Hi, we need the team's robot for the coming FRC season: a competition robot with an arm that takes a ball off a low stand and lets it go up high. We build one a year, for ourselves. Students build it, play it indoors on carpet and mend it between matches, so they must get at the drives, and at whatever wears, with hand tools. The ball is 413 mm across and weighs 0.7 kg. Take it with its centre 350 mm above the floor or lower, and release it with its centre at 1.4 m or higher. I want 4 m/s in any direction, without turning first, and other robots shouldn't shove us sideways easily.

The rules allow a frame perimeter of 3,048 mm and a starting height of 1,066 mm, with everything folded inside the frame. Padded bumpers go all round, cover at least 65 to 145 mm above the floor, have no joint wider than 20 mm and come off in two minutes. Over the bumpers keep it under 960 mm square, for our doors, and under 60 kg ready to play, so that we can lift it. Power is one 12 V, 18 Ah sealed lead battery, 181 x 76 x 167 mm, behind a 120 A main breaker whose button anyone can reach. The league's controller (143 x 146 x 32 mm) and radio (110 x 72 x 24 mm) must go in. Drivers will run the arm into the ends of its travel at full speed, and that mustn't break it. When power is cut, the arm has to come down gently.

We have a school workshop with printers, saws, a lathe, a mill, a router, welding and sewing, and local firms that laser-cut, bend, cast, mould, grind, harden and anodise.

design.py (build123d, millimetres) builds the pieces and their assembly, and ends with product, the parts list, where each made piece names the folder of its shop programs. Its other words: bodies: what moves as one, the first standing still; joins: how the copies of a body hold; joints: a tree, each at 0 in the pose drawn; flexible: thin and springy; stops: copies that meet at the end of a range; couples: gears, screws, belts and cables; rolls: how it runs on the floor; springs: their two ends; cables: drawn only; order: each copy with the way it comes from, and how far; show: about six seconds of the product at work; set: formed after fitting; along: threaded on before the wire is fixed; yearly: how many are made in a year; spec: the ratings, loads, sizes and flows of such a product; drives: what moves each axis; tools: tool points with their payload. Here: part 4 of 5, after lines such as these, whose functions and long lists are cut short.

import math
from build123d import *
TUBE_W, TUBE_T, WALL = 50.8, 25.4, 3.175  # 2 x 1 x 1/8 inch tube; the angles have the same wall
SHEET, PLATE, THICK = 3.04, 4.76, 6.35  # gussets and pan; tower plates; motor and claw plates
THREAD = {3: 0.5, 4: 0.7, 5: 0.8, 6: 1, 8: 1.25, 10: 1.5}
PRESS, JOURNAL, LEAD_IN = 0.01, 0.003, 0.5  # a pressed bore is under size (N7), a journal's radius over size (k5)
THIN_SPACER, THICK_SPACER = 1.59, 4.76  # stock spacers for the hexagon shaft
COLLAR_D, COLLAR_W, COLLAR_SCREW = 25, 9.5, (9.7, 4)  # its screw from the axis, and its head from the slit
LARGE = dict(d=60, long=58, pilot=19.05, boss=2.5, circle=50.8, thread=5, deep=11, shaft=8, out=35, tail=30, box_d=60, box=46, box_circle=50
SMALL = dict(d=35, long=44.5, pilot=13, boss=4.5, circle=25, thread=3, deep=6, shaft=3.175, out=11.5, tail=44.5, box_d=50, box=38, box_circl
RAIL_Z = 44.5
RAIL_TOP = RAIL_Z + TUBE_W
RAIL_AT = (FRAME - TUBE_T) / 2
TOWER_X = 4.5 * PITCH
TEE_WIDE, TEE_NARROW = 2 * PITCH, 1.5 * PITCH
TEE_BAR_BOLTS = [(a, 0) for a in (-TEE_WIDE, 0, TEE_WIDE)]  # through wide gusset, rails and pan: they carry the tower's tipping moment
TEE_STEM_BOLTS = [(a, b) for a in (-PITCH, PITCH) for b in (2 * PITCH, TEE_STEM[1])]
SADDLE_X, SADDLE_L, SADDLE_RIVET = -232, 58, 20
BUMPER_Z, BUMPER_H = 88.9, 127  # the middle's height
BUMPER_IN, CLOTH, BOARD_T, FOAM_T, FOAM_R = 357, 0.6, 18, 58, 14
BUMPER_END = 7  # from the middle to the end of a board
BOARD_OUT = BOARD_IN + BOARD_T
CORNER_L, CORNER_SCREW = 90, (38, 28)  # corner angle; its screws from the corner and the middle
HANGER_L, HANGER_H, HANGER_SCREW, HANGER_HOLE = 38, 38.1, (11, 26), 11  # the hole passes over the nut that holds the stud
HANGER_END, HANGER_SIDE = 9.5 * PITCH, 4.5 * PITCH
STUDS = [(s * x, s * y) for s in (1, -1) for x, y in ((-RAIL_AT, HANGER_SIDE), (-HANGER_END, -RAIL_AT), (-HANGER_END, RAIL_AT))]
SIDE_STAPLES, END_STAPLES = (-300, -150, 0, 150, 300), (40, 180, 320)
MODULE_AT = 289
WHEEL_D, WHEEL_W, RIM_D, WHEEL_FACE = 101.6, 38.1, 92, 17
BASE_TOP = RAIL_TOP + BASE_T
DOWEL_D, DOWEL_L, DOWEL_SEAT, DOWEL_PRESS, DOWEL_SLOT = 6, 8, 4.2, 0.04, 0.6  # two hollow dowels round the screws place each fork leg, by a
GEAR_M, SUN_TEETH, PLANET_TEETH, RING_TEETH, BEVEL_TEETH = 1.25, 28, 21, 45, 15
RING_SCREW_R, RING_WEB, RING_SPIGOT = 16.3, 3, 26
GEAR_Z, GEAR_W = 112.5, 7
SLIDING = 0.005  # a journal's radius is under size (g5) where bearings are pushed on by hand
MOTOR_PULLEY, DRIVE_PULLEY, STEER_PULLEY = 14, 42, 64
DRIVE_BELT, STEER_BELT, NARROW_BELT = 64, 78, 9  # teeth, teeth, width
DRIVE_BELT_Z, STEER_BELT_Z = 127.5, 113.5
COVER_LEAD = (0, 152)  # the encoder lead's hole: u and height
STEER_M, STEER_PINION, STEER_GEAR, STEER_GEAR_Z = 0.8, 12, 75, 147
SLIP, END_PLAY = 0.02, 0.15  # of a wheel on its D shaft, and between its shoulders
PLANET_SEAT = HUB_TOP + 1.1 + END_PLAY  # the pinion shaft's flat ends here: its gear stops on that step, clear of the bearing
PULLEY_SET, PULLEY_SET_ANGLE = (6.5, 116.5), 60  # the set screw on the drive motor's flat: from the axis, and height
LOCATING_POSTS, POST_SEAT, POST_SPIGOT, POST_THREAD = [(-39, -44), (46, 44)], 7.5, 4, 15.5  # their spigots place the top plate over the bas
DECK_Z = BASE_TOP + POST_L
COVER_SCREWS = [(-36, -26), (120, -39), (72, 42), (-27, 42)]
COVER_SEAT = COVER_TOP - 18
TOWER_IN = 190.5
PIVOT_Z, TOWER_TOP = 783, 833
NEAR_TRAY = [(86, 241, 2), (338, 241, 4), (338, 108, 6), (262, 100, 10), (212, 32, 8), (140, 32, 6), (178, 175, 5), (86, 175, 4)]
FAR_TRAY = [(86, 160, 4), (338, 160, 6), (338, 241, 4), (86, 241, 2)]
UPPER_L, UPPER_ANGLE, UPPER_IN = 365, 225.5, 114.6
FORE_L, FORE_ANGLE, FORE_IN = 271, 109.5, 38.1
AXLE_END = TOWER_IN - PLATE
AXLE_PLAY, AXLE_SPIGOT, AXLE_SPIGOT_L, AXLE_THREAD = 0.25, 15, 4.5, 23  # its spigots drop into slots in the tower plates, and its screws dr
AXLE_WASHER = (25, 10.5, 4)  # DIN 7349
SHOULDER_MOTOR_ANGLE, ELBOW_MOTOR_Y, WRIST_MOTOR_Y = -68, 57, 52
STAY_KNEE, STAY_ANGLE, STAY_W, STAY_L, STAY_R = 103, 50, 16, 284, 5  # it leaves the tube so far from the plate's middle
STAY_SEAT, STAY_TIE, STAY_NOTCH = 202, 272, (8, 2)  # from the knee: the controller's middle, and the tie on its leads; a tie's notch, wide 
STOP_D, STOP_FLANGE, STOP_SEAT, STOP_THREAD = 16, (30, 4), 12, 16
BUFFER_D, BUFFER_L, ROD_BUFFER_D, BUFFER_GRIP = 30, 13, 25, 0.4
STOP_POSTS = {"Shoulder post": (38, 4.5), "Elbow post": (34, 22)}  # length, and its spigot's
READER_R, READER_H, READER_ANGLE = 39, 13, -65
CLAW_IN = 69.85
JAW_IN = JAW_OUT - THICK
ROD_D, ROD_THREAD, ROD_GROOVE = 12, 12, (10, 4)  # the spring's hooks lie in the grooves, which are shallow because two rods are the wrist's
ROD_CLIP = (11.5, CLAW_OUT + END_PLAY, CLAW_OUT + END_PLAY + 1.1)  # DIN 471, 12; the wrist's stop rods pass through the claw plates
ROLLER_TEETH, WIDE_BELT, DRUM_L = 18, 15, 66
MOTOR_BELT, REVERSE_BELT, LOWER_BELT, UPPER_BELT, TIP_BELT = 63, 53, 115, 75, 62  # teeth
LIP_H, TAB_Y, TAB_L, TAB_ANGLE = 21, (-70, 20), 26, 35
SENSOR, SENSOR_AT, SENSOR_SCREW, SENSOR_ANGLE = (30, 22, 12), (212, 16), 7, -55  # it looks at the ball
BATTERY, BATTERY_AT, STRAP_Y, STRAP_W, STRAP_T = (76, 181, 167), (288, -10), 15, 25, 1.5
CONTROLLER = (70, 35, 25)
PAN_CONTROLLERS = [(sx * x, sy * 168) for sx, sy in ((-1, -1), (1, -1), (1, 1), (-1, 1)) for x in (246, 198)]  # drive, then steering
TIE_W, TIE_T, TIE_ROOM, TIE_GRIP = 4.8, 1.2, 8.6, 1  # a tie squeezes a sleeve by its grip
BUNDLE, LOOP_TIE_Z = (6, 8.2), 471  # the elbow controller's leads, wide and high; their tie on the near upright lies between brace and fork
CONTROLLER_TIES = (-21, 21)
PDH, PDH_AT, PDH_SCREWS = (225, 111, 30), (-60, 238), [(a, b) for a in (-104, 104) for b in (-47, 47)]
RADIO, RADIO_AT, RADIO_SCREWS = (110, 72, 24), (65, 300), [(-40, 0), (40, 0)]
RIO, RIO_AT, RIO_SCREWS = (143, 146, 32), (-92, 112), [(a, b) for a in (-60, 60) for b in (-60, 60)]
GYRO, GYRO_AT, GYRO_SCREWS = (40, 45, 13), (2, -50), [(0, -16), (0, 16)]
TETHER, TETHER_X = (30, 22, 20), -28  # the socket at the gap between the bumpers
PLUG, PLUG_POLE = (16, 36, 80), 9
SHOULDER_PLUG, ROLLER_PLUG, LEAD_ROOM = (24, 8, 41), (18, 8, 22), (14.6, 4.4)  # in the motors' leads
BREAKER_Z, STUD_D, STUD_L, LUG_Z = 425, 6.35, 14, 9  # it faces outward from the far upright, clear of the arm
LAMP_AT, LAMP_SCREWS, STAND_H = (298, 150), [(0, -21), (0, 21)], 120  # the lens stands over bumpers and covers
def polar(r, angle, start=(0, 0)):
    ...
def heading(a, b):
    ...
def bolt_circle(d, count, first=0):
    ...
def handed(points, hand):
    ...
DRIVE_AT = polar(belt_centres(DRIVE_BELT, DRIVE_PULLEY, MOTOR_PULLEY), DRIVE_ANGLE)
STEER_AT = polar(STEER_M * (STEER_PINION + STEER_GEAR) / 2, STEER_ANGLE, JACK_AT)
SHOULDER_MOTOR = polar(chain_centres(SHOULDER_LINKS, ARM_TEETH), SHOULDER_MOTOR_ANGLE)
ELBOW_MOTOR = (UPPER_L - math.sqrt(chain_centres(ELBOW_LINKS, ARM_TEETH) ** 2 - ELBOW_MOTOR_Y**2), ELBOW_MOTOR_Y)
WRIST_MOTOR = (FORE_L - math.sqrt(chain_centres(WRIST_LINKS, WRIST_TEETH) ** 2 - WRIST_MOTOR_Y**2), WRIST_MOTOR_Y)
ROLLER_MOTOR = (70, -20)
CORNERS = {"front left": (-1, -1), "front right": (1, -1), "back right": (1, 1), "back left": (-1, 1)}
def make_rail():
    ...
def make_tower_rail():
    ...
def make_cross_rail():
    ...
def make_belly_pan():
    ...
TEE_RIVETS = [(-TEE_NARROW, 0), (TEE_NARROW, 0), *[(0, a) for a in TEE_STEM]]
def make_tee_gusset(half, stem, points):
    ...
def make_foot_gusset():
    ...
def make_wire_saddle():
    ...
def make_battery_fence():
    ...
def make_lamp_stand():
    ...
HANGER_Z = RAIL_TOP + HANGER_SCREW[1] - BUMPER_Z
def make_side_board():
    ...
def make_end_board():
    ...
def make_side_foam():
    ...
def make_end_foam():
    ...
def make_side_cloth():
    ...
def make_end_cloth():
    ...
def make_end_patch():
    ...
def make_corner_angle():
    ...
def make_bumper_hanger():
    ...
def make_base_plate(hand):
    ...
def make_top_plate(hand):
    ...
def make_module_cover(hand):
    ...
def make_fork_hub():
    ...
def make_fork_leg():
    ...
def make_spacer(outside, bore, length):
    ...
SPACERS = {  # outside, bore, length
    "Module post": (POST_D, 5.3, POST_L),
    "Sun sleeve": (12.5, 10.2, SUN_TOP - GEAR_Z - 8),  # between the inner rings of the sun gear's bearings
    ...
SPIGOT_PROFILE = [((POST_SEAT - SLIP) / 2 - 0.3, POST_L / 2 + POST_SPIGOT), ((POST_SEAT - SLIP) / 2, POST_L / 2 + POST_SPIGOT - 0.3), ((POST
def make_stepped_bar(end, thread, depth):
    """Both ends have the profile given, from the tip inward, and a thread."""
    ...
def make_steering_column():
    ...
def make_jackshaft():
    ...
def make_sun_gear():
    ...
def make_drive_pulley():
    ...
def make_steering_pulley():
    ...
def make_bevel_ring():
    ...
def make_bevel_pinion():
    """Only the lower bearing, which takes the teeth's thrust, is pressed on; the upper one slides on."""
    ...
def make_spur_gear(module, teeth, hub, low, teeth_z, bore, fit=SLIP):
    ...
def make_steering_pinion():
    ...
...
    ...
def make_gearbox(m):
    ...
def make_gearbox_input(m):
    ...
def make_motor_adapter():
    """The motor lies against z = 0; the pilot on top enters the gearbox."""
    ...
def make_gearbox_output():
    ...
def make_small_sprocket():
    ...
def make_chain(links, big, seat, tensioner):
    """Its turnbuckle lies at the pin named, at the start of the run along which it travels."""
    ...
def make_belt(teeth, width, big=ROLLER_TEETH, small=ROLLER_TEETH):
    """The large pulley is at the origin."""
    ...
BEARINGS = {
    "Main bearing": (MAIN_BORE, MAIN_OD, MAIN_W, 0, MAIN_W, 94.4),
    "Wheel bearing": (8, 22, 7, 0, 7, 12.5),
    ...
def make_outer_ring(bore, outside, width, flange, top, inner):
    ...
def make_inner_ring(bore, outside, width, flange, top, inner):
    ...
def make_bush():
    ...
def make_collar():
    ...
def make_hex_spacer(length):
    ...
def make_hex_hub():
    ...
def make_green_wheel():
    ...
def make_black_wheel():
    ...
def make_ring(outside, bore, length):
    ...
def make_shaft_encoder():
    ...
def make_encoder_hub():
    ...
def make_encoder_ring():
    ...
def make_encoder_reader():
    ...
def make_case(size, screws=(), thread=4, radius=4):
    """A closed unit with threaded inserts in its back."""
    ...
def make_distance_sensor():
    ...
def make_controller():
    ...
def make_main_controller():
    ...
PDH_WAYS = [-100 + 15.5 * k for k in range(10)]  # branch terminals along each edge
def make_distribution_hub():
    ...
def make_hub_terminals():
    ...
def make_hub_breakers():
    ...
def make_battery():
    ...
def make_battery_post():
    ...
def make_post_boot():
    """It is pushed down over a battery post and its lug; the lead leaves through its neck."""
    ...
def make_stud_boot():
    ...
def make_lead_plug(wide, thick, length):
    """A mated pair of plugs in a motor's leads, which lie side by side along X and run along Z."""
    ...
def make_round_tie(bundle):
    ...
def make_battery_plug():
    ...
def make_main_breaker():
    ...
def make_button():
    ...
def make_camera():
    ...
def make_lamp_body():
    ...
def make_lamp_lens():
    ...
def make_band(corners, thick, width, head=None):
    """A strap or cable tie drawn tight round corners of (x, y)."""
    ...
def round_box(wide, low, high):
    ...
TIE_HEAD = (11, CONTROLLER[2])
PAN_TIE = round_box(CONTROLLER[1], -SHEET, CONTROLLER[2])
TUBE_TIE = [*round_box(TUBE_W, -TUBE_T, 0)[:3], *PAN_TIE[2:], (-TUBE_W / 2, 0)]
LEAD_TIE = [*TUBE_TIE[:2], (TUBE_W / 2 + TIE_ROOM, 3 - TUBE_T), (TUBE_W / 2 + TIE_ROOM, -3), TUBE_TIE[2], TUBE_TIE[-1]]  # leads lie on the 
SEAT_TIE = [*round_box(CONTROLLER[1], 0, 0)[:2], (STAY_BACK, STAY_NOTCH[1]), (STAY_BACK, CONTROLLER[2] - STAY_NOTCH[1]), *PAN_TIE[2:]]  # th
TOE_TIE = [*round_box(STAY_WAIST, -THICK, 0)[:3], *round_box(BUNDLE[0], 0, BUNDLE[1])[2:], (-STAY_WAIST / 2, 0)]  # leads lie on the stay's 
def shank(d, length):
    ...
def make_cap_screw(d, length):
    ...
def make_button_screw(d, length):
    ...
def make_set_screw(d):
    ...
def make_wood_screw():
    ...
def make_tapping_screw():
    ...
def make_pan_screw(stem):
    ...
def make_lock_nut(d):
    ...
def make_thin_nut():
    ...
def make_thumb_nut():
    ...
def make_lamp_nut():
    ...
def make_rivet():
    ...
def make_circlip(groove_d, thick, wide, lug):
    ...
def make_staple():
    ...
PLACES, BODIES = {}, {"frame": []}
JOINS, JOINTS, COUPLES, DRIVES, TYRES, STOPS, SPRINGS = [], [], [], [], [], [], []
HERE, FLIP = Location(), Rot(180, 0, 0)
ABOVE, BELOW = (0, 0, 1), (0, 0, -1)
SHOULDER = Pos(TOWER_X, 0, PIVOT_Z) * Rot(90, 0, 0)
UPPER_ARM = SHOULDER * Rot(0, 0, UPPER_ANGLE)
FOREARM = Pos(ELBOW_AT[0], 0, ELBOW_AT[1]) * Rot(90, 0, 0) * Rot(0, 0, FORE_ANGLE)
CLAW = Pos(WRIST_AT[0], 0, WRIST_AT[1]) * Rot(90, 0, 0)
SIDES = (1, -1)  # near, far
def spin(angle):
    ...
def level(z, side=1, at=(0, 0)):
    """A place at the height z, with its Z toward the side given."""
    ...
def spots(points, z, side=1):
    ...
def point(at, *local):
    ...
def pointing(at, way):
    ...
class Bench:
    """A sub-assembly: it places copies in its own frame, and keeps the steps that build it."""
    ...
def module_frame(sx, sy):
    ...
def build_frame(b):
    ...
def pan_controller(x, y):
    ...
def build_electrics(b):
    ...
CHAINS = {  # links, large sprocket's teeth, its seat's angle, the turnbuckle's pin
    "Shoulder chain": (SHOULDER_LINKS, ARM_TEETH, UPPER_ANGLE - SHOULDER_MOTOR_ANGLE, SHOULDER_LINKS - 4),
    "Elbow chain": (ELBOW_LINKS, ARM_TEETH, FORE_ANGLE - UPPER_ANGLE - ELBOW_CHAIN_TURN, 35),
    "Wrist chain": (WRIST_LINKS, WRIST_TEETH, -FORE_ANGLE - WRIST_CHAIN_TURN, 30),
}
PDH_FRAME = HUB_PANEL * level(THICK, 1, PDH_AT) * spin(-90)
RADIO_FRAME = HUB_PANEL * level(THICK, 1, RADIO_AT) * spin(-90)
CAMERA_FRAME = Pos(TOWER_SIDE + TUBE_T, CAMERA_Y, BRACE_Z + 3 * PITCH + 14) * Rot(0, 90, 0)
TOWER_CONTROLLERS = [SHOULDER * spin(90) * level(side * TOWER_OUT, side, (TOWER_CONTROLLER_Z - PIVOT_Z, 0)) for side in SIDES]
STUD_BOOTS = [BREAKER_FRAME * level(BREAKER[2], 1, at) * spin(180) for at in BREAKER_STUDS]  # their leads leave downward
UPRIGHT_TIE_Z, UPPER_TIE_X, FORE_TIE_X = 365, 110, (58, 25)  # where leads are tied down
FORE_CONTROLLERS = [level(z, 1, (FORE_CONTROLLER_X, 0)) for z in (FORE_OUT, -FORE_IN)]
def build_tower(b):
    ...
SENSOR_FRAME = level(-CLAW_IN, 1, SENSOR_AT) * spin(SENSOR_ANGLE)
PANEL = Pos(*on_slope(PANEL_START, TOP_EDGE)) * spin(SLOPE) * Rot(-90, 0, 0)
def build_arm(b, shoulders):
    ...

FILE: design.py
def build_bumper(turn):
    b = Bench(level(BUMPER_Z) * spin(turn))
    side, front, back = spin(90), spin(180), Rot(0, 180, 0)
    b.put("Side board", side)
    for end, corner in ((front, 0), (back, -90)):
        b.put("End board", end, (-1, 0, 0))
        angle = spin(corner) * Pos(-BOARD_OUT - WALL, -BOARD_OUT - WALL) * Plane((0, 0, 0), (0, 0, 1), (0, 1, 0)).location
        b.put("Corner angle", angle, (0, -1, -1), 30)
        at = CORNER_SCREW[0] + WALL
        b.put_all("Wood screw", [angle * p for s in SIDES for p in (Pos(s * CORNER_SCREW[1], at) * FLIP, Pos(s * CORNER_SCREW[1], 0, at) * Rot(90, 0, 0))], travel=18)
    boards = [f"Side board-{len(PLACES['Side board'])}", *[f"End board-{len(PLACES['End board']) - k}" for k in (1, 0)]]
    runs = list(zip(("Side", "End", "End"), (side, front, back), boards))
    foams = [b.put(f"{kind} foam", at, (0, 1, 0), glue=board) for kind, at, board in runs]
    cloths = [b.wind(f"{kind} cloth", at) for kind, at, _ in runs]
    for at, cloth in zip((front, back), cloths[1:]):
        JOINS.append([cloth, cloths[0], "sew"])
        b.put("End patch", at * Plane.YZ.offset(BUMPER_END - CLOTH).location, BELOW, 5, sew=cloth)
    inward = lambda x, y, z: Pos(x, y, z) * Rot(90, 0, 0)
    b.put_all("Staple", [at * inward(x, BUMPER_IN, 0) * spin(90) for kind, at, _ in runs for x in (SIDE_STAPLES if kind == "Side" else END_STAPLES)], travel=10)
    for at, x in ((side, HANGER_SIDE), (front, HANGER_END), (HERE, -HANGER_END)):
        b.put("Bumper hanger", at * Pos(x, BUMPER_IN, RAIL_TOP - BUMPER_Z) * spin(180), (0, 1, 0), 20)
        b.put_all("Wood screw", [at * inward(x + s * HANGER_SCREW[0], BUMPER_IN - WALL, HANGER_Z) for s in SIDES], travel=18)
    return b


BATTERY_FRAME = level(RAIL_Z, 1, BATTERY_AT)
BATTERY_POSTS = [Pos(13 - BATTERY[0] / 2, s * (BATTERY[1] / 2 - 13), BATTERY[2] - 14) for s in (-1, 1)]
TETHER_FRAME = Pos(TETHER_X, -RAIL_AT, RAIL_TOP)
PLUG_FRAME = Pos(218, -43, 178)
STAY = UPPER_ARM * Pos(ELBOW_MOTOR[0] + STAY_KNEE, 0, UPPER_IN) * spin(STAY_ANGLE)  # X runs down its outer face
ELBOW_CONTROLLER = STAY * Plane((STAY_SEAT, CONTROLLER[2] - STAY_W / 2, CONTROLLER[1] / 2), (-1, 0, 0), (0, -1, 0)).location


def build_robot():
    b = Bench()
    build_frame(b)
    shoulders = build_tower(b)
    build_electrics(b)
    build_arm(b, shoulders)
    for sx, sy in CORNERS.values():
        b.put(f"{'Left' if sx * sy > 0 else 'Right'} cover", module_frame(sx, sy), travel=70)
        b.screws("Cap", 4, 10, [module_frame(sx, sy) * at for at in spots(handed(COVER_SCREWS, sx * sy), COVER_SEAT)])
    battery, *posts = b.put_unit([("Battery", None, HERE), ("Plus post", None, BATTERY_POSTS[0]), ("Minus post", None, BATTERY_POSTS[1])], BATTERY_FRAME)
    for pole, at, post in zip(("Plus", "Minus"), BATTERY_POSTS, posts):
        b.put(f"{pole} boot", BATTERY_FRAME * at, travel=20, press=post)
    b.wind("Battery strap", Pos(BATTERY_AT[0], STRAP_Y, RAIL_Z) * Rot(90, 0, 0), "tied", tie=battery)
    b.put("Battery plug", PLUG_FRAME, body="battery plug")
    JOINTS.append({"name": "battery plug", "type": "ball", "on": "frame", "moves": "battery plug", "at": point(PLUG_FRAME, 0, 0, PLUG[2] / 2), "axis": [0, 0, 1], "slack": True})
    u = Bench(body="upper arm")
    u.steps = b.steps
    u.controller(ELBOW_CONTROLLER, "Stay cable tie", "Elbow motor plate-1", ties=CONTROLLER_TIES)
    u.wind("Stay lead tie", STAY * Plane.YZ.offset(STAY_TIE).location, "tied", tie="Elbow motor plate-1")
    b.lead_tie(SHOULDER * spin(90) * Pos(LOOP_TIE_Z - PIVOT_Z, 0, TOWER_IN) * Rot(0, 180, 0), "Upright-1")
    b.put("Tether socket", TETHER_FRAME, glue="Rail-1")
    b.screws("Cap", 5, 65, spots(STUDS, RAIL_Z - SHEET, -1))
    b.put_all("Thin nut M5", spots(STUDS, RAIL_TOP), travel=20)
    for name, turn in (("left", 0), ("right", 180)):
        b.put_group(f"{name} bumper", build_bumper(turn), travel=150)
    b.put_all("Thumb nut", spots(STUDS, RAIL_TOP + WALL), travel=20)
    return b.steps


ORDER = build_robot()


def placed(name, piece):
    return [at * piece for at in PLACES[name]]


# ================================================================ wiring. A point without a body's name lies on the frame
CABLES = []
RED, DARK, WHITE, GREY, YELLOW, GREEN = "#c8321e plastic", "black rubber", "white plastic", "grey plastic", "#c9c21e plastic", "#3f8f32 plastic"
POWER, PHASES, CAN, DATA = ((RED, DARK), 4), ((RED, DARK, WHITE, GREY), 3.4), ((YELLOW, GREEN), 1.8), ((YELLOW, GREEN, RED, DARK), 1.6)
LIGHT, ETHERNET, PLUS, MINUS, SLEEVE = ((RED, DARK), 2.4), ((DARK,), 5.5), ((RED,), 8), ((DARK,), 8), ((DARK,), 22)
SHEATHED, SENSING, TETHER_LEAD = ((DARK,), 8), ((DARK,), 4), ((DARK,), 13)  # two cores of 12 AWG; four fine cores; USB in a sleeve
PULSES = (RED, WHITE, DARK), 1.6  # an encoder's 5 V, signal and return
X, Y, Z = Vector(1, 0, 0), Vector(0, 1, 0), Vector(0, 0, 1)
TAGS = Bench()  # ties and plugs that sit on the leads
TAGS.steps = ORDER


def port(at, local, out, across, body="frame"):
    """Where leads leave a piece, their way out, and the line along which they lie side by side."""
    return body, Vector(point(at, *local)), Vector(pointing(at, out)), Vector(pointing(at, across))


def via(at, body, *points):
    return [(*point(at, *p), body) for p in points]


def slack(middle, r, first, turns, rise):
    """Loose turns that lie in the bay and pay out as the arm goes up; anticlockwise from above, unless turns is negative."""
    steps = round(5 * abs(turns))
    return [(*polar(r, first + 360 * turns * k / steps, middle[:2]), middle[2] + rise * k / steps) for k in range(steps + 1)]


def lay(kind, start, route, end):
    """It gives a place at each point of the route: Z runs along the leads, and X across them."""
    (colours, d), bodies = kind, [start[0], *[(*p, "frame")[3] for p in route], end[0]]
    path = [start[1], *[Vector(*p[:3]) for p in route], end[1]]
    ways = [start[2], *[((b - a).normalized() + (c - b).normalized()).normalized() for a, b, c in zip(path, path[1:], path[2:])], -end[2]]
    sides = [start[3]]
    for before, way in zip(ways, ways[1:-1]):
        sides.append(sides[-1] - (before + way) * (way.dot(sides[-1]) / (1 + way.dot(before))))
    sides.append(end[3] * math.copysign(1, end[3].dot(sides[-1])))
    for k, colour in enumerate(colours):
        aside = (k - (len(colours) - 1) / 2) * (d + 0.2)
        CABLES.append({"d": d, "finish": colour, "through": [[body, [round(v, 2) for v in p + side * aside], [round(v, 3) for v in way]] for body, p, side, way in zip(bodies, path, sides, ways)]})
    return [Plane(p, side, way).location for p, side, way in list(zip(path, sides, ways))[1:-1]]


def feed(at, body="frame"):
    return port(at, (-CONTROLLER[0] / 2, 0, 9), -X, Y, body)


def signal(at, socket, body="frame"):
    """Sockets -1 and 1 take the CAN pair in and out; 0 is the data port."""
    return port(at, (-CONTROLLER[0] / 2, 11 * socket, 19), -X, Y, body)


def phases(at, body="frame"):
    return port(at, (CONTROLLER[0] / 2, 0, 13), X, Y, body)


def toe(across, high):
    """A lead's way through the tie at the stay's end."""
    return via(STAY, "upper arm", *[(STAY_TIE + along, across, high + lift) for along, lift in ((-13, 2.5), (0, 0), (13, 1.5))])


def service_loop(aside):
    """It hangs free from the stay to the tie on the near upright, and is long enough for the shoulder's whole range."""
    x, y, r = TOWER_X - (TUBE_W + TIE_ROOM) / 2, -TOWER_IN - TIE_ROOM, 22
    hanging = [(-96, -128, 270), (-108, -140, 190), (-94, -150, 122), (-50, -156, 90), (-4, -160, 118), (16, -164, 200), (x - 3, y + 2 * r, 440)]
    bend = [(x, *polar(r + aside, angle, (y + r, LOOP_TIE_Z + 24))) for angle in range(0, 181, 45)]
    return [(a - aside / 2, b + aside, c) for a, b, c in hanging] + bend + [(x, y - aside, LOOP_TIE_Z)]


def motor_side(m, at, angle, body="frame"):
    return port(at * spin(angle), (m["d"] / 2, 0, 0), X, Z, body)


def branch(way, side):
    return port(PDH_FRAME, (PDH_WAYS[way], side * PDH[1] / 2, 22), Y * side, X)


def rio(x, y, out):
    return port(level(RAIL_Z, 1, RIO_AT), (x * RIO[0] / 2, y * RIO[1] / 2, 16), out, out.cross(Z))


def wire_supply():
    stud = lambda k: port(STUD_BOOTS[k], (STUD_D / 2, 0, LUG_Z), X, Y)
    post = lambda k: port(BATTERY_FRAME * BATTERY_POSTS[k], (0, 0, 14), Z, X)
    plug = lambda pole, end: port(PLUG_FRAME, (0, pole * PLUG_POLE, end * PLUG[2] / 2), Z * end, X, "battery plug")
    lug = lambda y: port(PDH_FRAME, (PDH[0] / 2, y, 18), X, Y)
    lay(PLUS, post(0), [(263, -87.5, 226), (263, -87.5, 244), (276, -88, 284), (274, -86, 320), (247, -71, 340), (219, -55, 308)], plug(-1, 1))
    lay(MINUS, post(1), [(263, 67.5, 226), (263, 67.5, 244), (256, 48, 284), (228, -8, 290)], plug(1, 1))
    lay(PLUS, plug(-1, -1), [(214, -36, 100), (196, 30, 84), (166, 110, 110), (150, 190, 190), (112, 262, 262), (85, 279, 340), (83, 279, 380)], stud(0))
    lay(PLUS, stud(1), [(31, 279, 400), (34, 280, 330), (66, 280, 240), (126, 222, 160), (146, 120, 90), (142, 20, 66), (120, -42, 78)], lug(-10))
    lay(MINUS, plug(1, -1), [(204, -22, 94), (156, -8, 72), (114, -22, 90)], lug(28))


def wire_modules():
    feeds = {  # the way on the hub, and the route to the wheel's and to the steering's controller
        (-1, -1): ((3, [(116, -175, 270), (104, -244, 225), (66, -274, 174), (-10, -268, 128), (-75, -215, 122), (-145, -165, 126), (-205, -100, 104), (-240, -92, 66)]),
                   (4, [(124, -170, 250), (116, -248, 206), (70, -288, 156), (-15, -280, 112), (-80, -200, 70), (-130, -115, 58), (-180, -92, 56)])),
        (1, -1): ((8, [(122, -150, 200), (180, -150, 178), (232, -122, 120), (236, -106, 70)]),
                  (9, [(120, -146, 178), (150, -132, 135), (186, -112, 100), (200, -112, 66)])),
        (1, 1): ((5, [(128, 16, 256), (190, 36, 250), (226, 70, 150), (236, 98, 72)]),
                 (6, [(126, 20, 238), (172, 44, 200), (192, 80, 100)])),
        (-1, 1): ((7, [(108, 26, 216), (86, 40, 200), (20, 42, 190), (-90, 30, 170), (-190, 46, 120), (-240, 88, 66)]),
                  (8, [(106, 22, 200), (86, 34, 186), (20, 28, 165), (-80, 50, 135), (-165, 66, 108), (-196, 92, 68)])),
    }
    for (sx, sy), routes in feeds.items():
        centre = Pos(sx * MODULE_AT, sy * MODULE_AT)
        inward = lambda *points: [(sx * (MODULE_AT - u), sy * (MODULE_AT - v), z) for u, v, z in points]
        drive, steer = (pan_controller(sx * abs(x), sy * abs(y)) for x, y in PAN_CONTROLLERS[:2])
        for controller, (way, route) in zip((drive, steer), routes):
            lay(POWER, branch(way, sy), route, feed(controller))
        side = lambda m, at, z, angle: motor_side(m, Pos(*inward((*at, z))[0]), heading((0, 0), (-sx * polar(1, angle)[0], -sy * polar(1, angle)[1])))
        lay(PHASES, phases(drive), [], side(LARGE, DRIVE_AT, 66, 125)[:3] + (Vector(sx * 0.82, sy * 0.57, 0),))
        lay(PHASES, phases(steer), inward((107, 61, 66), (146, 44, 96)), side(SMALL, STEER_AT, 118, 55))
        lay(DATA, port(centre, (0, -15 * sy, COVER_LEAD[1]), Y * -sy, X), inward((0, 56, COVER_LEAD[1]), (16, 98, 130), (34, 156, 116), (62, 190, 100), (86, 182, 74)), signal(steer, 0))


def wire_arm():
    near, far = (SHOULDER * level(side * (TOWER_IN + LARGE["box"] + 20), 1, SHOULDER_MOTOR) for side in SIDES)
    roller, wrist = (FOREARM * at for at in FORE_CONTROLLERS)
    lay(POWER, branch(2, -1), [(120, -170, 292), (112, -232, 240), (78, -250, 210), (58, -232, 226)], feed(TOWER_CONTROLLERS[0]))
    lead = lay(PHASES, phases(TOWER_CONTROLLERS[0]), [(66, -240, 380), (93, -253, 426), (97, -255, 455), (100, -257, 484), (102, -258, 550)], motor_side(LARGE, near, -105))
    TAGS.put("Shoulder lead plug", lead[2], (0, 1, 0), 6)
    lay(POWER, branch(4, 1), [(124, 18, 274), (146, 50, 262), (152, 110, 234), (124, 215, 200), (76, 242, 200)], feed(TOWER_CONTROLLERS[1]))
    lay(PHASES, phases(TOWER_CONTROLLERS[1]), [(80, 244, 372), (150, 268, 385), (164, 270, 460), (146, 262, 560)], motor_side(LARGE, far, -70))
    lay(POWER, feed(ELBOW_CONTROLLER, "upper arm"), [*toe(1, BUNDLE[1] / 2), *service_loop(0), (22, -190, 440), (23, -186, 380), (20, -200, 300), (18, -236, 256), (63, -274, 249), (126, -250, 304), (124, -190, 344)], branch(0, -1))
    elbow_motor = UPPER_ARM * level(UPPER_IN + LARGE["box"] + 32, 1, ELBOW_MOTOR) * spin(-UPPER_ANGLE)
    lead = lay(SLEEVE, phases(ELBOW_CONTROLLER, "upper arm"), via(HERE, "upper arm", (-95, -150, 512), (-78, -190, 606), (-53, -198, 658), (-31, -194, 673)), port(elbow_motor, (2, LARGE["d"] / 2 + 11, 0), -X, Z, "upper arm"))
    for at in lead[2:]:
        TAGS.wind("Sleeve tie", at, "tied", "upper arm")
    lay(POWER, branch(5, -1), [(104, -150, 250), (60, -152, 236), (-20, -96, 204), (-78, -84, 196), (-122, -80, 236), (-98, -76, 284), (-50, -68, 270), (-46, -62, 222), (-84, -62, 184), (-126, -70, 150), (-185, -70, 129), (-238, -70, 142), (-246, -70, 213), (-198, -70, 363),
                               *via(FOREARM, "forearm", (-72, 24, 78), (-10, 56, 72), (30, 38, 52), (FORE_TIE_X[0], 30, 48), (77, 33, 60), (85, 18, 76))], feed(roller, "forearm"))
    lay(SHEATHED, branch(6, -1), [(100, -148, 232), (58, -146, 216), (0, -112, 160), (-56, -86, 76), (-140, -84, 52), (-236, -62, 58), (-284, -50, 104), (-250, -38, 164), (-166, -32, 160), (-100, -18, 190),
                                  (-100, -10, 318), (-140, 20, 440), *via(FOREARM, "forearm", (FORE_TIE_X[1], -29.6, -44), (58, -28, -31), (84, -9, -27))], feed(wrist, "forearm"))
    lay(PHASES, phases(wrist, "forearm"), via(FOREARM, "forearm", (198, 20, -22), (182, 48, -8), (134, 54, 6)), motor_side(SMALL, FOREARM * level(12, 1, WRIST_MOTOR), 0, "forearm"))
    roller_motor = CLAW * level(8, 1, ROLLER_MOTOR)
    lead = lay(PHASES, phases(roller, "forearm"), [*via(FOREARM, "forearm", (212, 12, 92), (262, 17, 110), (278, 11, 110), (294, 5, 110)), *via(CLAW, "claw", (8, 52, 100), (44, 64, 50), (66, 44, 14))], motor_side(SMALL, roller_motor, 95, "claw"))
    TAGS.put("Roller lead plug", lead[2], (0, 1, 0), 6, "forearm")
    lay(SENSING, port(FOREARM, (FORE_L - 26, 0, 8 - FORE_IN), -X, Y, "forearm"),
        [*via(FOREARM, "forearm", (214, -16, -30), (180, -23, -32), (142, -31, -42), (80, -29, -52), (FORE_TIE_X[1], -27.6, -52), (-30, -36, -44)), (-100, 40, 446), (-64, 24, 373), (-40, 30, 220),
         *slack((-84, 84, 170), 48, 0, 2.75, -66), (-56, 40, 98)], port(level(RAIL_Z, 1, RIO_AT), (60, -46, RIO[2] - 7), Z, X))
    lay(SENSING, port(CLAW * SENSOR_FRAME, (-SENSOR[0] / 2, 0, 6), -X, Y, "claw"),
        [*via(CLAW, "claw", (180, 46, -60), (130, 40, -56), (60, 28, -40), (10, 32, -8), (-28, 14, 8)), *via(FOREARM, "forearm", (232, 22, 20), (170, 2, 28), (120, -22, 30), (90, -34, 52), (78, -20, 80), (90, -3, 84))], signal(roller, 0, "forearm"))
    lay(PULSES, port(UPPER_ARM, (UPPER_L - 26, 0, 8 - UPPER_IN), -X, Y, "upper arm"),
        [*via(UPPER_ARM, "upper arm", (316, 13, -105), (288, 22, -104), (170, 29, -114), (UPPER_TIE_X, 29, -123), (78, 36, -112)), (70, 20, 690), (129, -30, 615), (192, 0, 546), (247, 15, 432), (236, 22, 300), (170, 36, 160), (86, 44, 138), (10, 60, 110)], rio(1, -0.4, X))
    reader = SHOULDER * level(-AXLE_END, 1, polar(READER_R, READER_ANGLE)) * spin(READER_ANGLE)
    lay(PULSES, port(reader, (8, 0, 8), X, Y), [(91, 178, 708), (72, 178, 664), (36, 176, 580), (24, 186, 430), (28.6, 199, UPRIGHT_TIE_Z), (22, 192, 300), (12, 170, 160), (6, 160, 84)], rio(1, 0.6, X))
    lay(((DARK,), 2.6), port(CLAW * PANEL * LIP.location, (4, LIP_H - 3, 0), Y, X, "claw"), [], port(CLAW * PANEL * LIP.location, (-10, LIP_H + 24, -4), Vector(0.6, -0.8, 0), X, "claw"))


def wire_controls():
    gyro = lambda x: port(level(RAIL_Z, 1, GYRO_AT), (x, -GYRO[1] / 2, 7), -Y, X)
    radio = lambda y: port(RADIO_FRAME, (RADIO[0] / 2, y, 12), X, Y)
    camera = lambda y: port(CAMERA_FRAME, (24, y, 10), X, Y)
    lay(LIGHT, branch(9, 1), [(108, 20, 180), (104, 34, 150), (86, 36, 132), (16, 44, 108)], rio(1, -0.7, X))
    lay(LIGHT, branch(3, 1), [(126, 14, 280), (132, 30, 232), (112, 44, 218)], radio(-22))
    lay(LIGHT, branch(0, 1), [(120, 18, 360)], camera(-20))
    lay(ETHERNET, camera(10), [(134, 80, 380), (152, 104, 250), (128, 96, 200)], radio(22))
    lay(ETHERNET, radio(0), [(104, 58, 206), (86, 46, 190), (30, 70, 150), (12, 108, 90)], rio(1, 0, X))
    lead = lay(TETHER_LEAD, port(TETHER_FRAME, (TETHER[0] / 2, 4, 12), Vector(2, 1, 1).normalized(), Vector(1, -2, 0).normalized()), [(6, -328, 118), (34, -312, 136), (80, -278, 180), (114, -228, 232), (92, -160, 272), (20, -110, 262), (-70, -10, 210), (-108, 60, 150)], port(level(RAIL_Z, 1, RIO_AT), (-20, -36, RIO[2]), Z, X))
    for at in lead[:2]:
        TAGS.wind("Tether tie", at, "tied")
    lay(LIGHT, port(level(RAIL_Z, 1, LAMP_AT), (0, 0, STAND_H - 42), -Z, Y), [(280, 150, 52), (270, 116, 80), (200, 70, 118), (120, 50, 122), (86, 44, 122), (16, 100, 104)], rio(1, 0.3, X))
    lay(LIGHT, branch(7, -1), [(104, -142, 226), (70, -146, 190), (16, -136, 110), (-10, -108, 60)], gyro(-12))
    pan = {corner: [pan_controller(sx * abs(x), sy * abs(y)) for x, y in PAN_CONTROLLERS[:2]] for corner, (sx, sy) in CORNERS.items()}
    roller, wrist = (FOREARM * at for at in FORE_CONTROLLERS)
    for corner, (sx, sy) in CORNERS.items():  # from each wheel's controller to its neighbour
        lay(CAN, signal(pan[corner][0], sx * sy), [(sx * 222, sy * 112, 82)], signal(pan[corner][1], -sx * sy))
    outer = lambda corner, k: signal(pan[corner][k], (2 * k - 1) * math.prod(CORNERS[corner]))
    lay(CAN, rio(0.4, -1, -Y), [(-60, 6, 125), (-70, -70, 140), (-40, -128, 100), (-4, -110, 60)], gyro(0))
    lay(CAN, gyro(12), [(6, -140, 70), (-50, -200, 125), (-110, -170, 140), (-159, -110, 125), (-184, -96, 80)], outer("front left", 1))
    lay(CAN, outer("front left", 0), [(-262, -84, 100), (SADDLE_X, -24, RAIL_TOP + 10.5), (SADDLE_X, 0, RAIL_TOP + 10.5), (SADDLE_X, 24, RAIL_TOP + 10.5), (-260, 84, 104)], outer("back left", 0))
    lay(CAN, outer("back left", 1), [(-180, 104, 92), *slack((-206, 56, 128), 44, 0, -2, 52), (-178, -8, 196), (-220, -70, 250), (-265, -80, 347), (-250, -66, 452),
                                     *via(FOREARM, "forearm", (-58, -10, -10), (-26, -33, -52), (FORE_TIE_X[1], -27.4, -59), (60, -36, -46), (80, -27, -22))], signal(wrist, -1, "forearm"))
    lay(CAN, signal(wrist, 1, "forearm"), via(FOREARM, "forearm", (90, 6, -8), (70, -30, 24), (68, -31, 66), (84, -14, 86)), signal(roller, -1, "forearm"))
    lay(CAN, signal(ELBOW_CONTROLLER, -1, "upper arm"), [*toe(-2, 6.1), (-104, -120, 276), (-142, -108, 222), (-192, -90, 214), (-248, -90, 282), (-278, -90, 371),
                                                         *via(FOREARM, "forearm", (-36, 74, 80), (30, 40, 62), (FORE_TIE_X[0], 27.4, 58), (74, 30, 66), (84, 22, 78))], signal(roller, 1, "forearm"))
    lay(CAN, signal(ELBOW_CONTROLLER, 1, "upper arm"), [*toe(-2, 2.1), *service_loop(7), (20, -208, 458), (13, -204, 430), (14, -194, 340), (-20, -216, 250), (-70, -236, 180), (-40, -236, 140), (20, -246, 170)], signal(TOWER_CONTROLLERS[0], 1))
    lay(CAN, signal(TOWER_CONTROLLERS[0], -1), [(74, -262, 180), (112, -280, 130), (140, -220, 110), (160, -130, 104), (180, -108, 86)], outer("front right", 1))
    lay(CAN, outer("front right", 0), [(252, -112, 108), (232, -90, 128), (234, 0, 122), (240, 90, 112), (254, 112, 84)], outer("back right", 0))
    lay(CAN, outer("back right", 1), [(180, 100, 96), (140, 170, 130), (110, 250, 160), (76, 244, 214)], signal(TOWER_CONTROLLERS[1], 1))
    lay(CAN, signal(TOWER_CONTROLLERS[1], -1), [(60, 262, 200), (130, 232, 170), (150, 80, 130), (126, 0, 104), (112, -12, 106)], port(PDH_FRAME, (PDH[0] / 2, 46, 22), X, Y))


for wire in (wire_supply, wire_modules, wire_arm, wire_controls):
    wire()


AL_6061, AL_7075, ANODISED = "aluminium 6061-T6", "aluminium 7075-T6", "black anodised"
BLUE, LIGHT_BLUE, BUMPER_BLUE, BLACK = "#3755eb plastic", "#4a86d8 plastic", "#1e4ba0 fabric", "black paint"
LARGE_MOTOR, SMALL_MOTOR = "brushless motor 60 mm, 12 V 400 W, 5700 rpm, Hall encoder", "brushless motor NEO 550, 35 mm, 12 V 280 W, 11000 rpm, Hall encoder"
LARGE_GEARBOX, SMALL_GEARBOX = "planetary gearbox 60 mm, two stages, 25:1", "planetary gearbox 50 mm, with one or two 7:1 cartridges"
SWERVE_WHEEL = "billet swerve wheel, 4 x 1.5 inch, with moulded tread, for two 608 bearings"
COLLAR_THREAD = [{"male": False, "d": 3, "pitch": THREAD[3], "from": [COLLAR_SCREW[0], 0.6, COLLAR_W / 2], "to": [COLLAR_SCREW[0], 7.5, COLLAR_W / 2]}]


def inserts(points, d, start, end):
    return [{"male": False, "d": d, "pitch": THREAD[d], "from": [*p, start], "to": [*p, end]} for p in points]


def radial(set_screw):
    r, z = set_screw
    return [{"male": False, "d": 3, "pitch": THREAD[3], "from": [r, 0, z], "to": [r - 3, 0, z]}]


if __name__ == "__main__":
    assembly = Compound(children=[
        *placed("Rail", make_rail()),  # Rail
        *placed("Tower rail", make_tower_rail()),  # Tower rail
        *placed("Cross rail", make_cross_rail()),  # Cross rail
        *placed("Belly pan", make_belly_pan()),  # Belly pan
        *placed("Wide gusset", make_tee_gusset(TEE_WIDE, TUBE_W - 4, TEE_BAR_BOLTS + TEE_STEM_BOLTS)),  # Wide gusset
        *placed("Narrow gusset", make_tee_gusset(TEE_NARROW, TUBE_T, TEE_RIVETS)),  # Narrow gusset
        *placed("Foot gusset", make_foot_gusset()),  # Foot gusset
        *placed("Battery fence", make_battery_fence()),  # Battery fence
        *placed("Wire saddle", make_wire_saddle()),  # Wire saddle
        *placed("Lamp stand", make_lamp_stand()),  # Lamp stand
        *placed("Side board", make_side_board()),  # Side board
        *placed("End board", make_end_board()),  # End board
        *placed("Side foam", make_side_foam()),  # Side foam
        *placed("End foam", make_end_foam()),  # End foam
        *placed("Side cloth", make_side_cloth()),  # Side cloth
        *placed("End cloth", make_end_cloth()),  # End cloth
        *placed("End patch", make_end_patch()),  # End patch
        *placed("Corner angle", make_corner_angle()),  # Corner angle
        *placed("Bumper hanger", make_bumper_hanger()),  # Bumper hanger
        *placed("Left base plate", make_base_plate(1)),  # Left base plate
        *placed("Left top plate", make_top_plate(1)),  # Left top plate
        *placed("Left cover", make_module_cover(1)),  # Left cover
        *placed("Right base plate", make_base_plate(-1)),  # Right base plate
        *placed("Right top plate", make_top_plate(-1)),  # Right top plate
        *placed("Right cover", make_module_cover(-1)),  # Right cover
        *placed("Fork hub", make_fork_hub()),  # Fork hub
        *placed("Fork leg", make_fork_leg()),  # Fork leg
        *placed("Module post", make_spacer(*SPACERS["Module post"])),  # Module post

        *placed("Locating post", make_stepped_bar(SPIGOT_PROFILE, 5, POST_THREAD)),  # Locating post
        *placed("Wheel spacer", make_spacer(*SPACERS["Wheel spacer"])),  # Wheel spacer
        *placed("Wheel sleeve", make_spacer(*SPACERS["Wheel sleeve"])),  # Wheel sleeve
        *placed("Sun sleeve", make_spacer(*SPACERS["Sun sleeve"])),  # Sun sleeve
        *placed("Steering column", make_steering_column()),  # Steering column
        *placed("Jackshaft", make_jackshaft()),  # Jackshaft
        *placed("Sun gear", make_sun_gear()),  # Sun gear
        *placed("Drive pulley", make_drive_pulley()),  # Drive pulley
        *placed("Steering pulley", make_steering_pulley()),  # Steering pulley
        *placed("Bevel ring", make_bevel_ring()),  # Bevel ring
        *placed("Bevel pinion", make_bevel_pinion()),  # Bevel pinion
        *placed("Planet gear", make_spur_gear(GEAR_M, PLANET_TEETH, 10.5, PLANET_SEAT, GEAR_Z, 8 - 2 * SLIDING, fit=-PRESS)),  # Planet gear
        *placed("Steering gear", make_spur_gear(STEER_M, STEER_GEAR, 10.5, DECK_Z + 3.9 + END_PLAY, STEER_GEAR_Z, 8)),  # Steering gear
        *placed("Steering pinion", make_steering_pinion()),  # Steering pinion
        *placed("Motor pulley", make_small_pulley(DRIVE_BELT_Z, 13, 112, DRIVE_BELT_Z, LARGE["shaft"], PULLEY_SET)),  # Motor pulley
        *placed("Jackshaft pulley", make_small_pulley(STEER_BELT_Z, 10.5, BASE_TOP + 1.1, DECK_Z - 1.1 - END_PLAY, 8)),  # Jackshaft pulley
        *placed("Wheel", make_wheel()),  # Wheel
        *placed("Tread", make_tread()),  # Tread
        *placed("Hollow dowel", make_ring(DOWEL_D, 4.3, DOWEL_L)),  # Hollow dowel
        *placed("Steering encoder", make_steering_encoder()),  # Steering encoder
        *placed("Encoder magnet", make_magnet()),  # Encoder magnet
        *placed("Upright", make_upright()),  # Upright
        *placed("Tower plate", make_tower_plate()),  # Tower plate
        *placed("Fork", make_fork()),  # Fork
        *placed("Knee bracket", make_knee_bracket()),  # Knee bracket
        *placed("Tower brace", make_tower_brace()),  # Tower brace
        *placed("Fork plug", make_fork_plug()),  # Fork plug
        *placed("Stop block", make_stop_block()),  # Stop block
        *placed("Near tray", make_tray(NEAR_TRAY, -1)),  # Near tray
        *placed("Far tray", make_tray(FAR_TRAY, 1)),  # Far tray
        *placed("Hub panel", make_hub_panel()),  # Hub panel
        *placed("Breaker plate", make_breaker_plate()),  # Breaker plate
        *placed("Crush sleeve M5", make_spacer(*SPACERS["Crush sleeve M5"])),  # Crush sleeve M5
        *placed("Crush sleeve M6", make_spacer(*SPACERS["Crush sleeve M6"])),  # Crush sleeve M6
        *placed("Shoulder post", make_stop_post(*STOP_POSTS["Shoulder post"])),  # Shoulder post
        *placed("Buffer", make_ring(BUFFER_D, STOP_D - BUFFER_GRIP, BUFFER_L)),  # Buffer
        *placed("Upper arm tube", make_upper_arm_tube(near=True)),  # Upper arm tube
        *placed("Far upper arm tube", make_upper_arm_tube(near=False)),  # Far upper arm tube
        *placed("Forearm tube", make_forearm_tube(near=True)),  # Forearm tube
        *placed("Far forearm tube", make_forearm_tube(near=False)),  # Far forearm tube
        *placed("Shoulder axle", make_stepped_bar(AXLE_PROFILE, 10, AXLE_THREAD)),  # Shoulder axle
        *placed("Upper arm tie", make_tapped_bar(*TAPPED_BARS["Upper arm tie"])),  # Upper arm tie
        *placed("Forearm tie", make_tapped_bar(*TAPPED_BARS["Forearm tie"])),  # Forearm tie
        *placed("Shoulder spacer", make_spacer(*SPACERS["Shoulder spacer"])),  # Shoulder spacer
        *placed("Elbow spacer", make_spacer(*SPACERS["Elbow spacer"])),  # Elbow spacer
        *placed("Shoulder lever", make_shoulder_lever()),  # Shoulder lever
        *placed("Elbow lever", make_elbow_lever()),  # Elbow lever
        *placed("Elbow post", make_stop_post(*STOP_POSTS["Elbow post"])),  # Elbow post
        *placed("Axle sleeve", make_spacer(*SPACERS["Axle sleeve"])),  # Axle sleeve
        *placed("Axle washer", make_ring(*AXLE_WASHER)),  # Axle washer
        *placed("Elbow motor plate", make_motor_plate(LARGE, ELBOW_MOTOR_Y)),  # Elbow motor plate
        *placed("Wrist motor plate", make_motor_plate(SMALL, WRIST_MOTOR_Y)),  # Wrist motor plate
        *placed("Arm sprocket", make_arm_sprocket()),  # Arm sprocket
        *placed("Wrist sprocket", make_wrist_sprocket()),  # Wrist sprocket
        *placed("Elbow shaft", make_hex_shaft(*HEX_SHAFTS["Elbow shaft"])),  # Elbow shaft
        *placed("Wrist shaft", make_hex_shaft(*HEX_SHAFTS["Wrist shaft"])),  # Wrist shaft
        *placed("Shaft cap", make_shaft_cap()),  # Shaft cap
        *placed("Wire guard", make_wire_guard()),  # Wire guard
        *placed("Shoulder bush", make_bush()),  # Shoulder bush
        *placed("Small sprocket", make_small_sprocket()),  # Small sprocket
        *placed("Shoulder chain", make_chain(*CHAINS["Shoulder chain"])),  # Shoulder chain
        *placed("Elbow chain", make_chain(*CHAINS["Elbow chain"])),  # Elbow chain
        *placed("Wrist chain", make_chain(*CHAINS["Wrist chain"])),  # Wrist chain
        *placed("Hex hub", make_hex_hub()),  # Hex hub
        *placed("Thin hex spacer", make_hex_spacer(THIN_SPACER)),  # Thin hex spacer
        *placed("Thick hex spacer", make_hex_spacer(THICK_SPACER)),  # Thick hex spacer
        *placed("Shaft collar", make_collar()),  # Shaft collar
        *placed("Teal collar", make_collar()),  # Teal collar
        *placed("Claw plate", make_claw_plate()),  # Claw plate
        *placed("Jaw plate", make_jaw_plate()),  # Jaw plate
        *placed("Claw bar", make_claw_bar()),  # Claw bar
        *placed("Claw rod", make_rod(2 * CLAW_IN)),  # Claw rod
        *placed("Wrist rod", make_wrist_rod()),  # Wrist rod
        *placed("Jaw rod", make_rod(2 * JAW_IN)),  # Jaw rod
        *placed("Jaw spring", make_jaw_spring()),  # Jaw spring
        *placed("Rod buffer", make_ring(ROD_BUFFER_D, ROD_D - BUFFER_GRIP, TUBE_T)),  # Rod buffer
        *placed("Claw panel", make_claw_panel()),  # Claw panel
        *placed("Long roller shaft", make_hex_shaft(*HEX_SHAFTS["Long roller shaft"])),  # Long roller shaft
        *placed("Middle roller shaft", make_hex_shaft(*HEX_SHAFTS["Middle roller shaft"])),  # Middle roller shaft
        *placed("Short roller shaft", make_hex_shaft(*HEX_SHAFTS["Short roller shaft"])),  # Short roller shaft
        *placed("Jaw roller shaft", make_hex_shaft(*HEX_SHAFTS["Jaw roller shaft"])),  # Jaw roller shaft
        *placed("Belt drum", make_belt_drum()),  # Belt drum
        *placed("Roller pulley", make_roller_pulley()),  # Roller pulley
        *placed("Claw gear", make_claw_gear()),  # Claw gear
        *placed("Panel tape", make_tape(TAPES["Panel tape"])),  # Panel tape
        *placed("Lip tape", make_tape(TAPES["Lip tape"])),  # Lip tape
        *placed("Tab tape", make_tape(TAPES["Tab tape"])),  # Tab tape
        *placed("Green wheel", make_green_wheel()),  # Green wheel
        *placed("Black wheel", make_black_wheel()),  # Black wheel
        *placed("Drive belt", make_belt(DRIVE_BELT, NARROW_BELT, DRIVE_PULLEY, MOTOR_PULLEY)),  # Drive belt
        *placed("Steering belt", make_belt(STEER_BELT, NARROW_BELT, STEER_PULLEY, MOTOR_PULLEY)),  # Steering belt
        *placed("Roller motor belt", make_belt(MOTOR_BELT, NARROW_BELT)),  # Roller motor belt
        *placed("Reverser belt", make_belt(REVERSE_BELT, NARROW_BELT)),  # Reverser belt
        *placed("Lower jaw belt", make_belt(LOWER_BELT, WIDE_BELT)),  # Lower jaw belt
        *placed("Upper jaw belt", make_belt(UPPER_BELT, WIDE_BELT)),  # Upper jaw belt
        *placed("Jaw tip belt", make_belt(TIP_BELT, NARROW_BELT)),  # Jaw tip belt
        *placed("Large motor", make_motor(LARGE)),  # Large motor
        *placed("Large motor rotor", make_rotor(LARGE)),  # Large motor rotor
        *placed("Large gearbox", make_gearbox(LARGE)),  # Large gearbox
        *placed("Large gearbox input", make_gearbox_input(LARGE)),  # Large gearbox input
        *placed("Large gearbox output", make_gearbox_output()),  # Large gearbox output
        *placed("Small motor", make_motor(SMALL)),  # Small motor
        *placed("Small motor rotor", make_rotor(SMALL)),  # Small motor rotor
        *placed("Small gearbox", make_gearbox(SMALL)),  # Small gearbox
        *placed("Small gearbox input", make_gearbox_input(SMALL)),  # Small gearbox input
        *placed("Small gearbox output", make_gearbox_output()),  # Small gearbox output
        *placed("Motor adapter", make_motor_adapter()),  # Motor adapter
        *placed("Main bearing outer ring", make_outer_ring(*BEARINGS["Main bearing"])),  # Main bearing outer ring
        *placed("Main bearing inner ring", make_inner_ring(*BEARINGS["Main bearing"])),  # Main bearing inner ring
        *placed("Wheel bearing outer ring", make_outer_ring(*BEARINGS["Wheel bearing"])),  # Wheel bearing outer ring
        *placed("Wheel bearing inner ring", make_inner_ring(*BEARINGS["Wheel bearing"])),  # Wheel bearing inner ring
        *placed("Pinion bearing outer ring", make_outer_ring(*BEARINGS["Pinion bearing"])),  # Pinion bearing outer ring
        *placed("Pinion bearing inner ring", make_inner_ring(*BEARINGS["Pinion bearing"])),  # Pinion bearing inner ring
        *placed("Column bearing outer ring", make_outer_ring(*BEARINGS["Column bearing"])),  # Column bearing outer ring
        *placed("Column bearing inner ring", make_inner_ring(*BEARINGS["Column bearing"])),  # Column bearing inner ring
        *placed("Hex bearing outer ring", make_outer_ring(*BEARINGS["Hex bearing"])),  # Hex bearing outer ring
        *placed("Hex bearing inner ring", make_inner_ring(*BEARINGS["Hex bearing"])),  # Hex bearing inner ring
        *placed("Battery", make_battery()),  # Battery
        *placed("Plus post", make_battery_post()),  # Plus post
        *placed("Minus post", make_battery_post()),  # Minus post
        *placed("Plus boot", make_post_boot()),  # Plus boot
        *placed("Minus boot", make_post_boot()),  # Minus boot
        *placed("Battery strap", make_band(round_box(BATTERY[0], -SHEET, BATTERY[2]), STRAP_T, STRAP_W)),  # Battery strap
        *placed("Battery plug", make_battery_plug()),  # Battery plug
        *placed("Shoulder lead plug", make_lead_plug(*SHOULDER_PLUG)),  # Shoulder lead plug
        *placed("Roller lead plug", make_lead_plug(*ROLLER_PLUG)),  # Roller lead plug
        *placed("Main breaker", make_main_breaker()),  # Main breaker
        *placed("Breaker button", make_button()),  # Breaker button
        *placed("Stud boot", make_stud_boot()),  # Stud boot
        *placed("Distribution hub", make_distribution_hub()),  # Distribution hub
        *placed("Hub terminals", make_hub_terminals()),  # Hub terminals
        *placed("Hub breakers", make_hub_breakers()),  # Hub breakers
        *placed("Motor controller", make_controller()),  # Motor controller
        *placed("Main controller", make_main_controller()),  # Main controller
        *placed("Tether socket", make_case(TETHER, radius=2)),  # Tether socket
        *placed("Gyro", make_case(GYRO, GYRO_SCREWS)),  # Gyro
        *placed("Radio", make_case(RADIO, RADIO_SCREWS)),  # Radio
        *placed("Camera", make_camera()),  # Camera
        *placed("Distance sensor", make_distance_sensor()),  # Distance sensor
        *placed("Shaft encoder", make_shaft_encoder()),  # Shaft encoder
        *placed("Shaft encoder hub", make_encoder_hub()),  # Shaft encoder hub
        *placed("Encoder ring", make_encoder_ring()),  # Encoder ring
        *placed("Encoder reader", make_encoder_reader()),  # Encoder reader
        *placed("Signal lamp", make_lamp_body()),  # Signal lamp
        *placed("Signal lamp lens", make_lamp_lens()),  # Signal lamp lens
        *placed("Lamp nut", make_lamp_nut()),  # Lamp nut
        *placed("Pan cable tie", make_band(PAN_TIE, TIE_T, TIE_W, TIE_HEAD)),  # Pan cable tie
        *placed("Tube cable tie", make_band(TUBE_TIE, TIE_T, TIE_W, TIE_HEAD)),  # Tube cable tie
        *placed("Stay cable tie", make_band(SEAT_TIE, TIE_T, TIE_W, TIE_HEAD)),  # Stay cable tie
        *placed("Stay lead tie", make_band(TOE_TIE, TIE_T, TIE_W, (0, BUNDLE[1]))),  # Stay lead tie
        *placed("Lead tie", make_band(LEAD_TIE, TIE_T, TIE_W, (TIE_HEAD[0], 0))),  # Lead tie
        *placed("Sleeve tie", make_round_tie(SLEEVE[1])),  # Sleeve tie
        *placed("Tether tie", make_round_tie(TETHER_LEAD[1])),  # Tether tie
        *placed("Blind rivet", make_rivet()),  # Blind rivet
        *placed("Circlip 28", make_circlip(26.6, 1.5, 3.2, 4.7)),  # Circlip 28
        *placed("Circlip 8", make_circlip(7.6, 0.8, 1.5, 3.2)),  # Circlip 8
        *placed("Circlip 10", make_circlip(9.6, 1, 1.8, 3.3)),  # Circlip 10
        *placed("Circlip 12", make_circlip(ROD_CLIP[0], 1, 1.8, 3.3)),  # Circlip 12
        *placed("Staple", make_staple()),  # Staple
        *placed("Thumb nut", make_thumb_nut()),  # Thumb nut
        *placed("Wood screw", make_wood_screw()),  # Wood screw
        *placed("Tapping screw", make_tapping_screw()),  # Tapping screw
        *placed("Pan screw M4x30, nylon patch", make_pan_screw(shank(4, 30))),  # Pan screw M4x30, nylon patch
        *placed("Thin nut M5", make_thin_nut()),  # Thin nut M5
        *placed("Set screw M3x3, nylon patch", make_set_screw(3)),  # Set screw M3x3, nylon patch
        *placed("Set screw M4x4, nylon patch", make_set_screw(4)),  # Set screw M4x4, nylon patch
        *placed("Lock nut M5", make_lock_nut(5)),  # Lock nut M5
        *placed("Lock nut M8", make_lock_nut(8)),  # Lock nut M8
        *placed("Button screw M3x12, nylon patch", make_button_screw(3, 12)),  # Button screw M3x12, nylon patch
        *placed("Button screw M4x10, nylon patch", make_button_screw(4, 10)),  # Button screw M4x10, nylon patch
        *placed("Button screw M4x12, nylon patch", make_button_screw(4, 12)),  # Button screw M4x12, nylon patch
        *placed("Button screw M4x16, nylon patch", make_button_screw(4, 16)),  # Button screw M4x16, nylon patch
        *placed("Button screw M5x8, nylon patch", make_button_screw(5, 8)),  # Button screw M5x8, nylon patch
        *placed("Button screw M5x12, nylon patch", make_button_screw(5, 12)),  # Button screw M5x12, nylon patch
        *placed("Button screw M5x16, nylon patch", make_button_screw(5, 16)),  # Button screw M5x16, nylon patch
        *placed("Button screw M5x16", make_button_screw(5, 16)),  # Button screw M5x16
        *placed("Button screw M5x40", make_button_screw(5, 40)),  # Button screw M5x40
        *placed("Button screw M5x45, nylon patch", make_button_screw(5, 45)),  # Button screw M5x45, nylon patch
        *placed("Button screw M5x60", make_button_screw(5, 60)),  # Button screw M5x60
        *placed("Button screw M6x16, nylon patch", make_button_screw(6, 16)),  # Button screw M6x16, nylon patch
        *placed("Button screw M6x40, nylon patch", make_button_screw(6, 40)),  # Button screw M6x40, nylon patch
        *placed("Cap screw M3x8, nylon patch", make_cap_screw(3, 8)),  # Cap screw M3x8, nylon patch
        *placed("Cap screw M3x12, nylon patch", make_cap_screw(3, 12)),  # Cap screw M3x12, nylon patch
        *placed("Cap screw M4x10, nylon patch", make_cap_screw(4, 10)),  # Cap screw M4x10, nylon patch
        *placed("Cap screw M4x30, nylon patch", make_cap_screw(4, 30)),  # Cap screw M4x30, nylon patch
        *placed("Cap screw M4x35, nylon patch", make_cap_screw(4, 35)),  # Cap screw M4x35, nylon patch
        *placed("Cap screw M4x50, nylon patch", make_cap_screw(4, 50)),  # Cap screw M4x50, nylon patch
        *placed("Cap screw M5x12, nylon patch", make_cap_screw(5, 12)),  # Cap screw M5x12, nylon patch
        *placed("Cap screw M5x60, nylon patch", make_cap_screw(5, 60)),  # Cap screw M5x60, nylon patch
        *placed("Cap screw M5x60", make_cap_screw(5, 60)),  # Cap screw M5x60
        *placed("Cap screw M5x65", make_cap_screw(5, 65)),  # Cap screw M5x65
        *placed("Cap screw M5x65, nylon patch", make_cap_screw(5, 65)),  # Cap screw M5x65, nylon patch
        *placed("Cap screw M5x70", make_cap_screw(5, 70)),  # Cap screw M5x70
        *placed("Cap screw M5x85", make_cap_screw(5, 85)),  # Cap screw M5x85
        *placed("Cap screw M8x85", make_cap_screw(8, 85)),  # Cap screw M8x85
        *placed("Cap screw M10x25, nylon patch", make_cap_screw(10, 25)),  # Cap screw M10x25, nylon patch
    ])

product = {
    "name": "FRC competition robot with arm",
    "yearly": 1,
    "pieces": {
        # frame
        "Rail": {"folder": "rail", "material": AL_6061, "finish": "aluminium"},
        "Tower rail": {"folder": "tower_rail", "material": AL_6061, "finish": "aluminium"},
        "Cross rail": {"folder": "cross_rail", "material": AL_6061, "finish": "aluminium"},
        "Belly pan": {"folder": "belly_pan", "material": AL_6061, "finish": "aluminium"},
        "Wide gusset": {"folder": "wide_gusset", "material": AL_6061, "finish": "aluminium"},
        "Narrow gusset": {"folder": "narrow_gusset", "material": AL_6061, "finish": "aluminium"},
        "Foot gusset": {"folder": "foot_gusset", "material": AL_6061, "finish": "aluminium"},
        "Battery fence": {"folder": "battery_fence", "material": AL_6061, "finish": "aluminium"},
        "Wire saddle": {"folder": "wire_saddle", "material": "PETG", "finish": LIGHT_BLUE},
        "Lamp stand": {"folder": "lamp_stand", "material": "PETG", "finish": BLUE},
        # bumpers
        "Side board": {"folder": "side_board", "material": "plywood", "finish": "plywood"},
        "End board": {"folder": "end_board", "material": "plywood", "finish": "plywood"},
        "Side foam": {"folder": "side_foam", "material": "foam", "finish": "grey foam"},
        "End foam": {"folder": "end_foam", "material": "foam", "finish": "grey foam"},
        "Side cloth": {"folder": "side_cloth", "material": "fabric", "finish": BUMPER_BLUE},
        "End cloth": {"folder": "end_cloth", "material": "fabric", "finish": BUMPER_BLUE},
        "End patch": {"folder": "end_patch", "material": "fabric", "finish": BUMPER_BLUE},
        "Corner angle": {"folder": "corner_angle", "material": AL_6061, "finish": "aluminium"},
        "Bumper hanger": {"folder": "bumper_hanger", "material": AL_6061, "finish": "aluminium"},
        # swerve modules
        "Left base plate": {"folder": "left_base_plate", "material": AL_6061, "finish": ANODISED},
        "Left top plate": {"folder": "left_top_plate", "material": AL_6061, "finish": ANODISED},
        "Left cover": {"folder": "left_cover", "material": "PETG", "finish": BLUE},
        "Right base plate": {"folder": "right_base_plate", "material": AL_6061, "finish": ANODISED},
        "Right top plate": {"folder": "right_top_plate", "material": AL_6061, "finish": ANODISED},
        "Right cover": {"folder": "right_cover", "material": "PETG", "finish": BLUE},
        "Fork hub": {"folder": "fork_hub", "material": AL_7075, "finish": "aluminium"},
        "Fork leg": {"folder": "fork_leg", "material": AL_7075, "finish": "aluminium"},
        "Module post": {"folder": "module_post", "material": AL_6061, "finish": "aluminium"},
        "Locating post": {"folder": "locating_post", "material": AL_6061, "finish": "aluminium"},
        "Wheel spacer": {"folder": "wheel_spacer", "material": AL_6061, "finish": "aluminium"},
        "Wheel sleeve": {"folder": "wheel_sleeve", "material": AL_6061, "finish": "aluminium"},
        "Sun sleeve": {"folder": "sun_sleeve", "material": AL_6061, "finish": "aluminium"},
        "Steering column": {"folder": "steering_column", "material": AL_7075, "finish": "aluminium"},
        "Jackshaft": {"folder": "jackshaft", "material": "steel C45", "finish": "steel"},
        "Sun gear": {"folder": "sun_gear", "material": "steel C45", "finish": "steel"},
        "Drive pulley": {"folder": "drive_pulley", "material": "PA12", "finish": "black plastic"},
        "Steering pulley": {"folder": "steering_pulley", "material": "PA12", "finish": "black plastic"},
        "Bevel ring": {"bought": "bevel gear, module 1.25, 45 teeth, 26 bore, hardened", "finish": "steel", "material": "case-hardening steel 16MnCr5"},
        "Bevel pinion": {"bought": "bevel pinion shaft, module 1.25, 15 teeth, hardened", "finish": "steel", "material": "case-hardening steel 16MnCr5"},
        "Planet gear": {"bought": "spur gear, module 1.25, 21 teeth, 8 mm D bore, hardened", "finish": "steel", "material": "case-hardening steel 16MnCr5"},
        "Steering gear": {"bought": "spur gear, module 0.8, 75 teeth, 8 mm D bore, hard anodised", "finish": "dark grey paint", "material": AL_7075},
        "Steering pinion": {"bought": "motor pinion, module 0.8, 12 teeth, press fit on 3.175, hardened", "finish": "steel", "material": "case-hardening steel 16MnCr5"},
        "Motor pulley": {"bought": "timing pulley HTD 5M, 14 teeth, 9 wide, no flanges, 8 mm D bore", "finish": "aluminium", "material": AL_6061, "threads": radial(PULLEY_SET)},
        "Jackshaft pulley": {"bought": "timing pulley HTD 5M, 14 teeth, 9 wide, no flanges, long hub, 8 mm D bore", "finish": "aluminium", "material": AL_6061},
        "Wheel": {"bought": SWERVE_WHEEL, "finish": "aluminium", "material": AL_6061, "threads": inserts(bolt_circle(2 * RING_SCREW_R, 3), 3, WHEEL_FACE, WHEEL_FACE - 7)},
        "Tread": {"bought": SWERVE_WHEEL, "finish": "black rubber", "material": "rubber"},
        "Hollow dowel": {"bought": "hollow dowel 6 x 4.3 x 8, ground", "finish": "steel", "material": "steel C45"},
        "Steering encoder": {"bought": "absolute magnetic encoder 5 V 0.1 W", "finish": "white plastic", "grams": 18, "material": "ABS"},
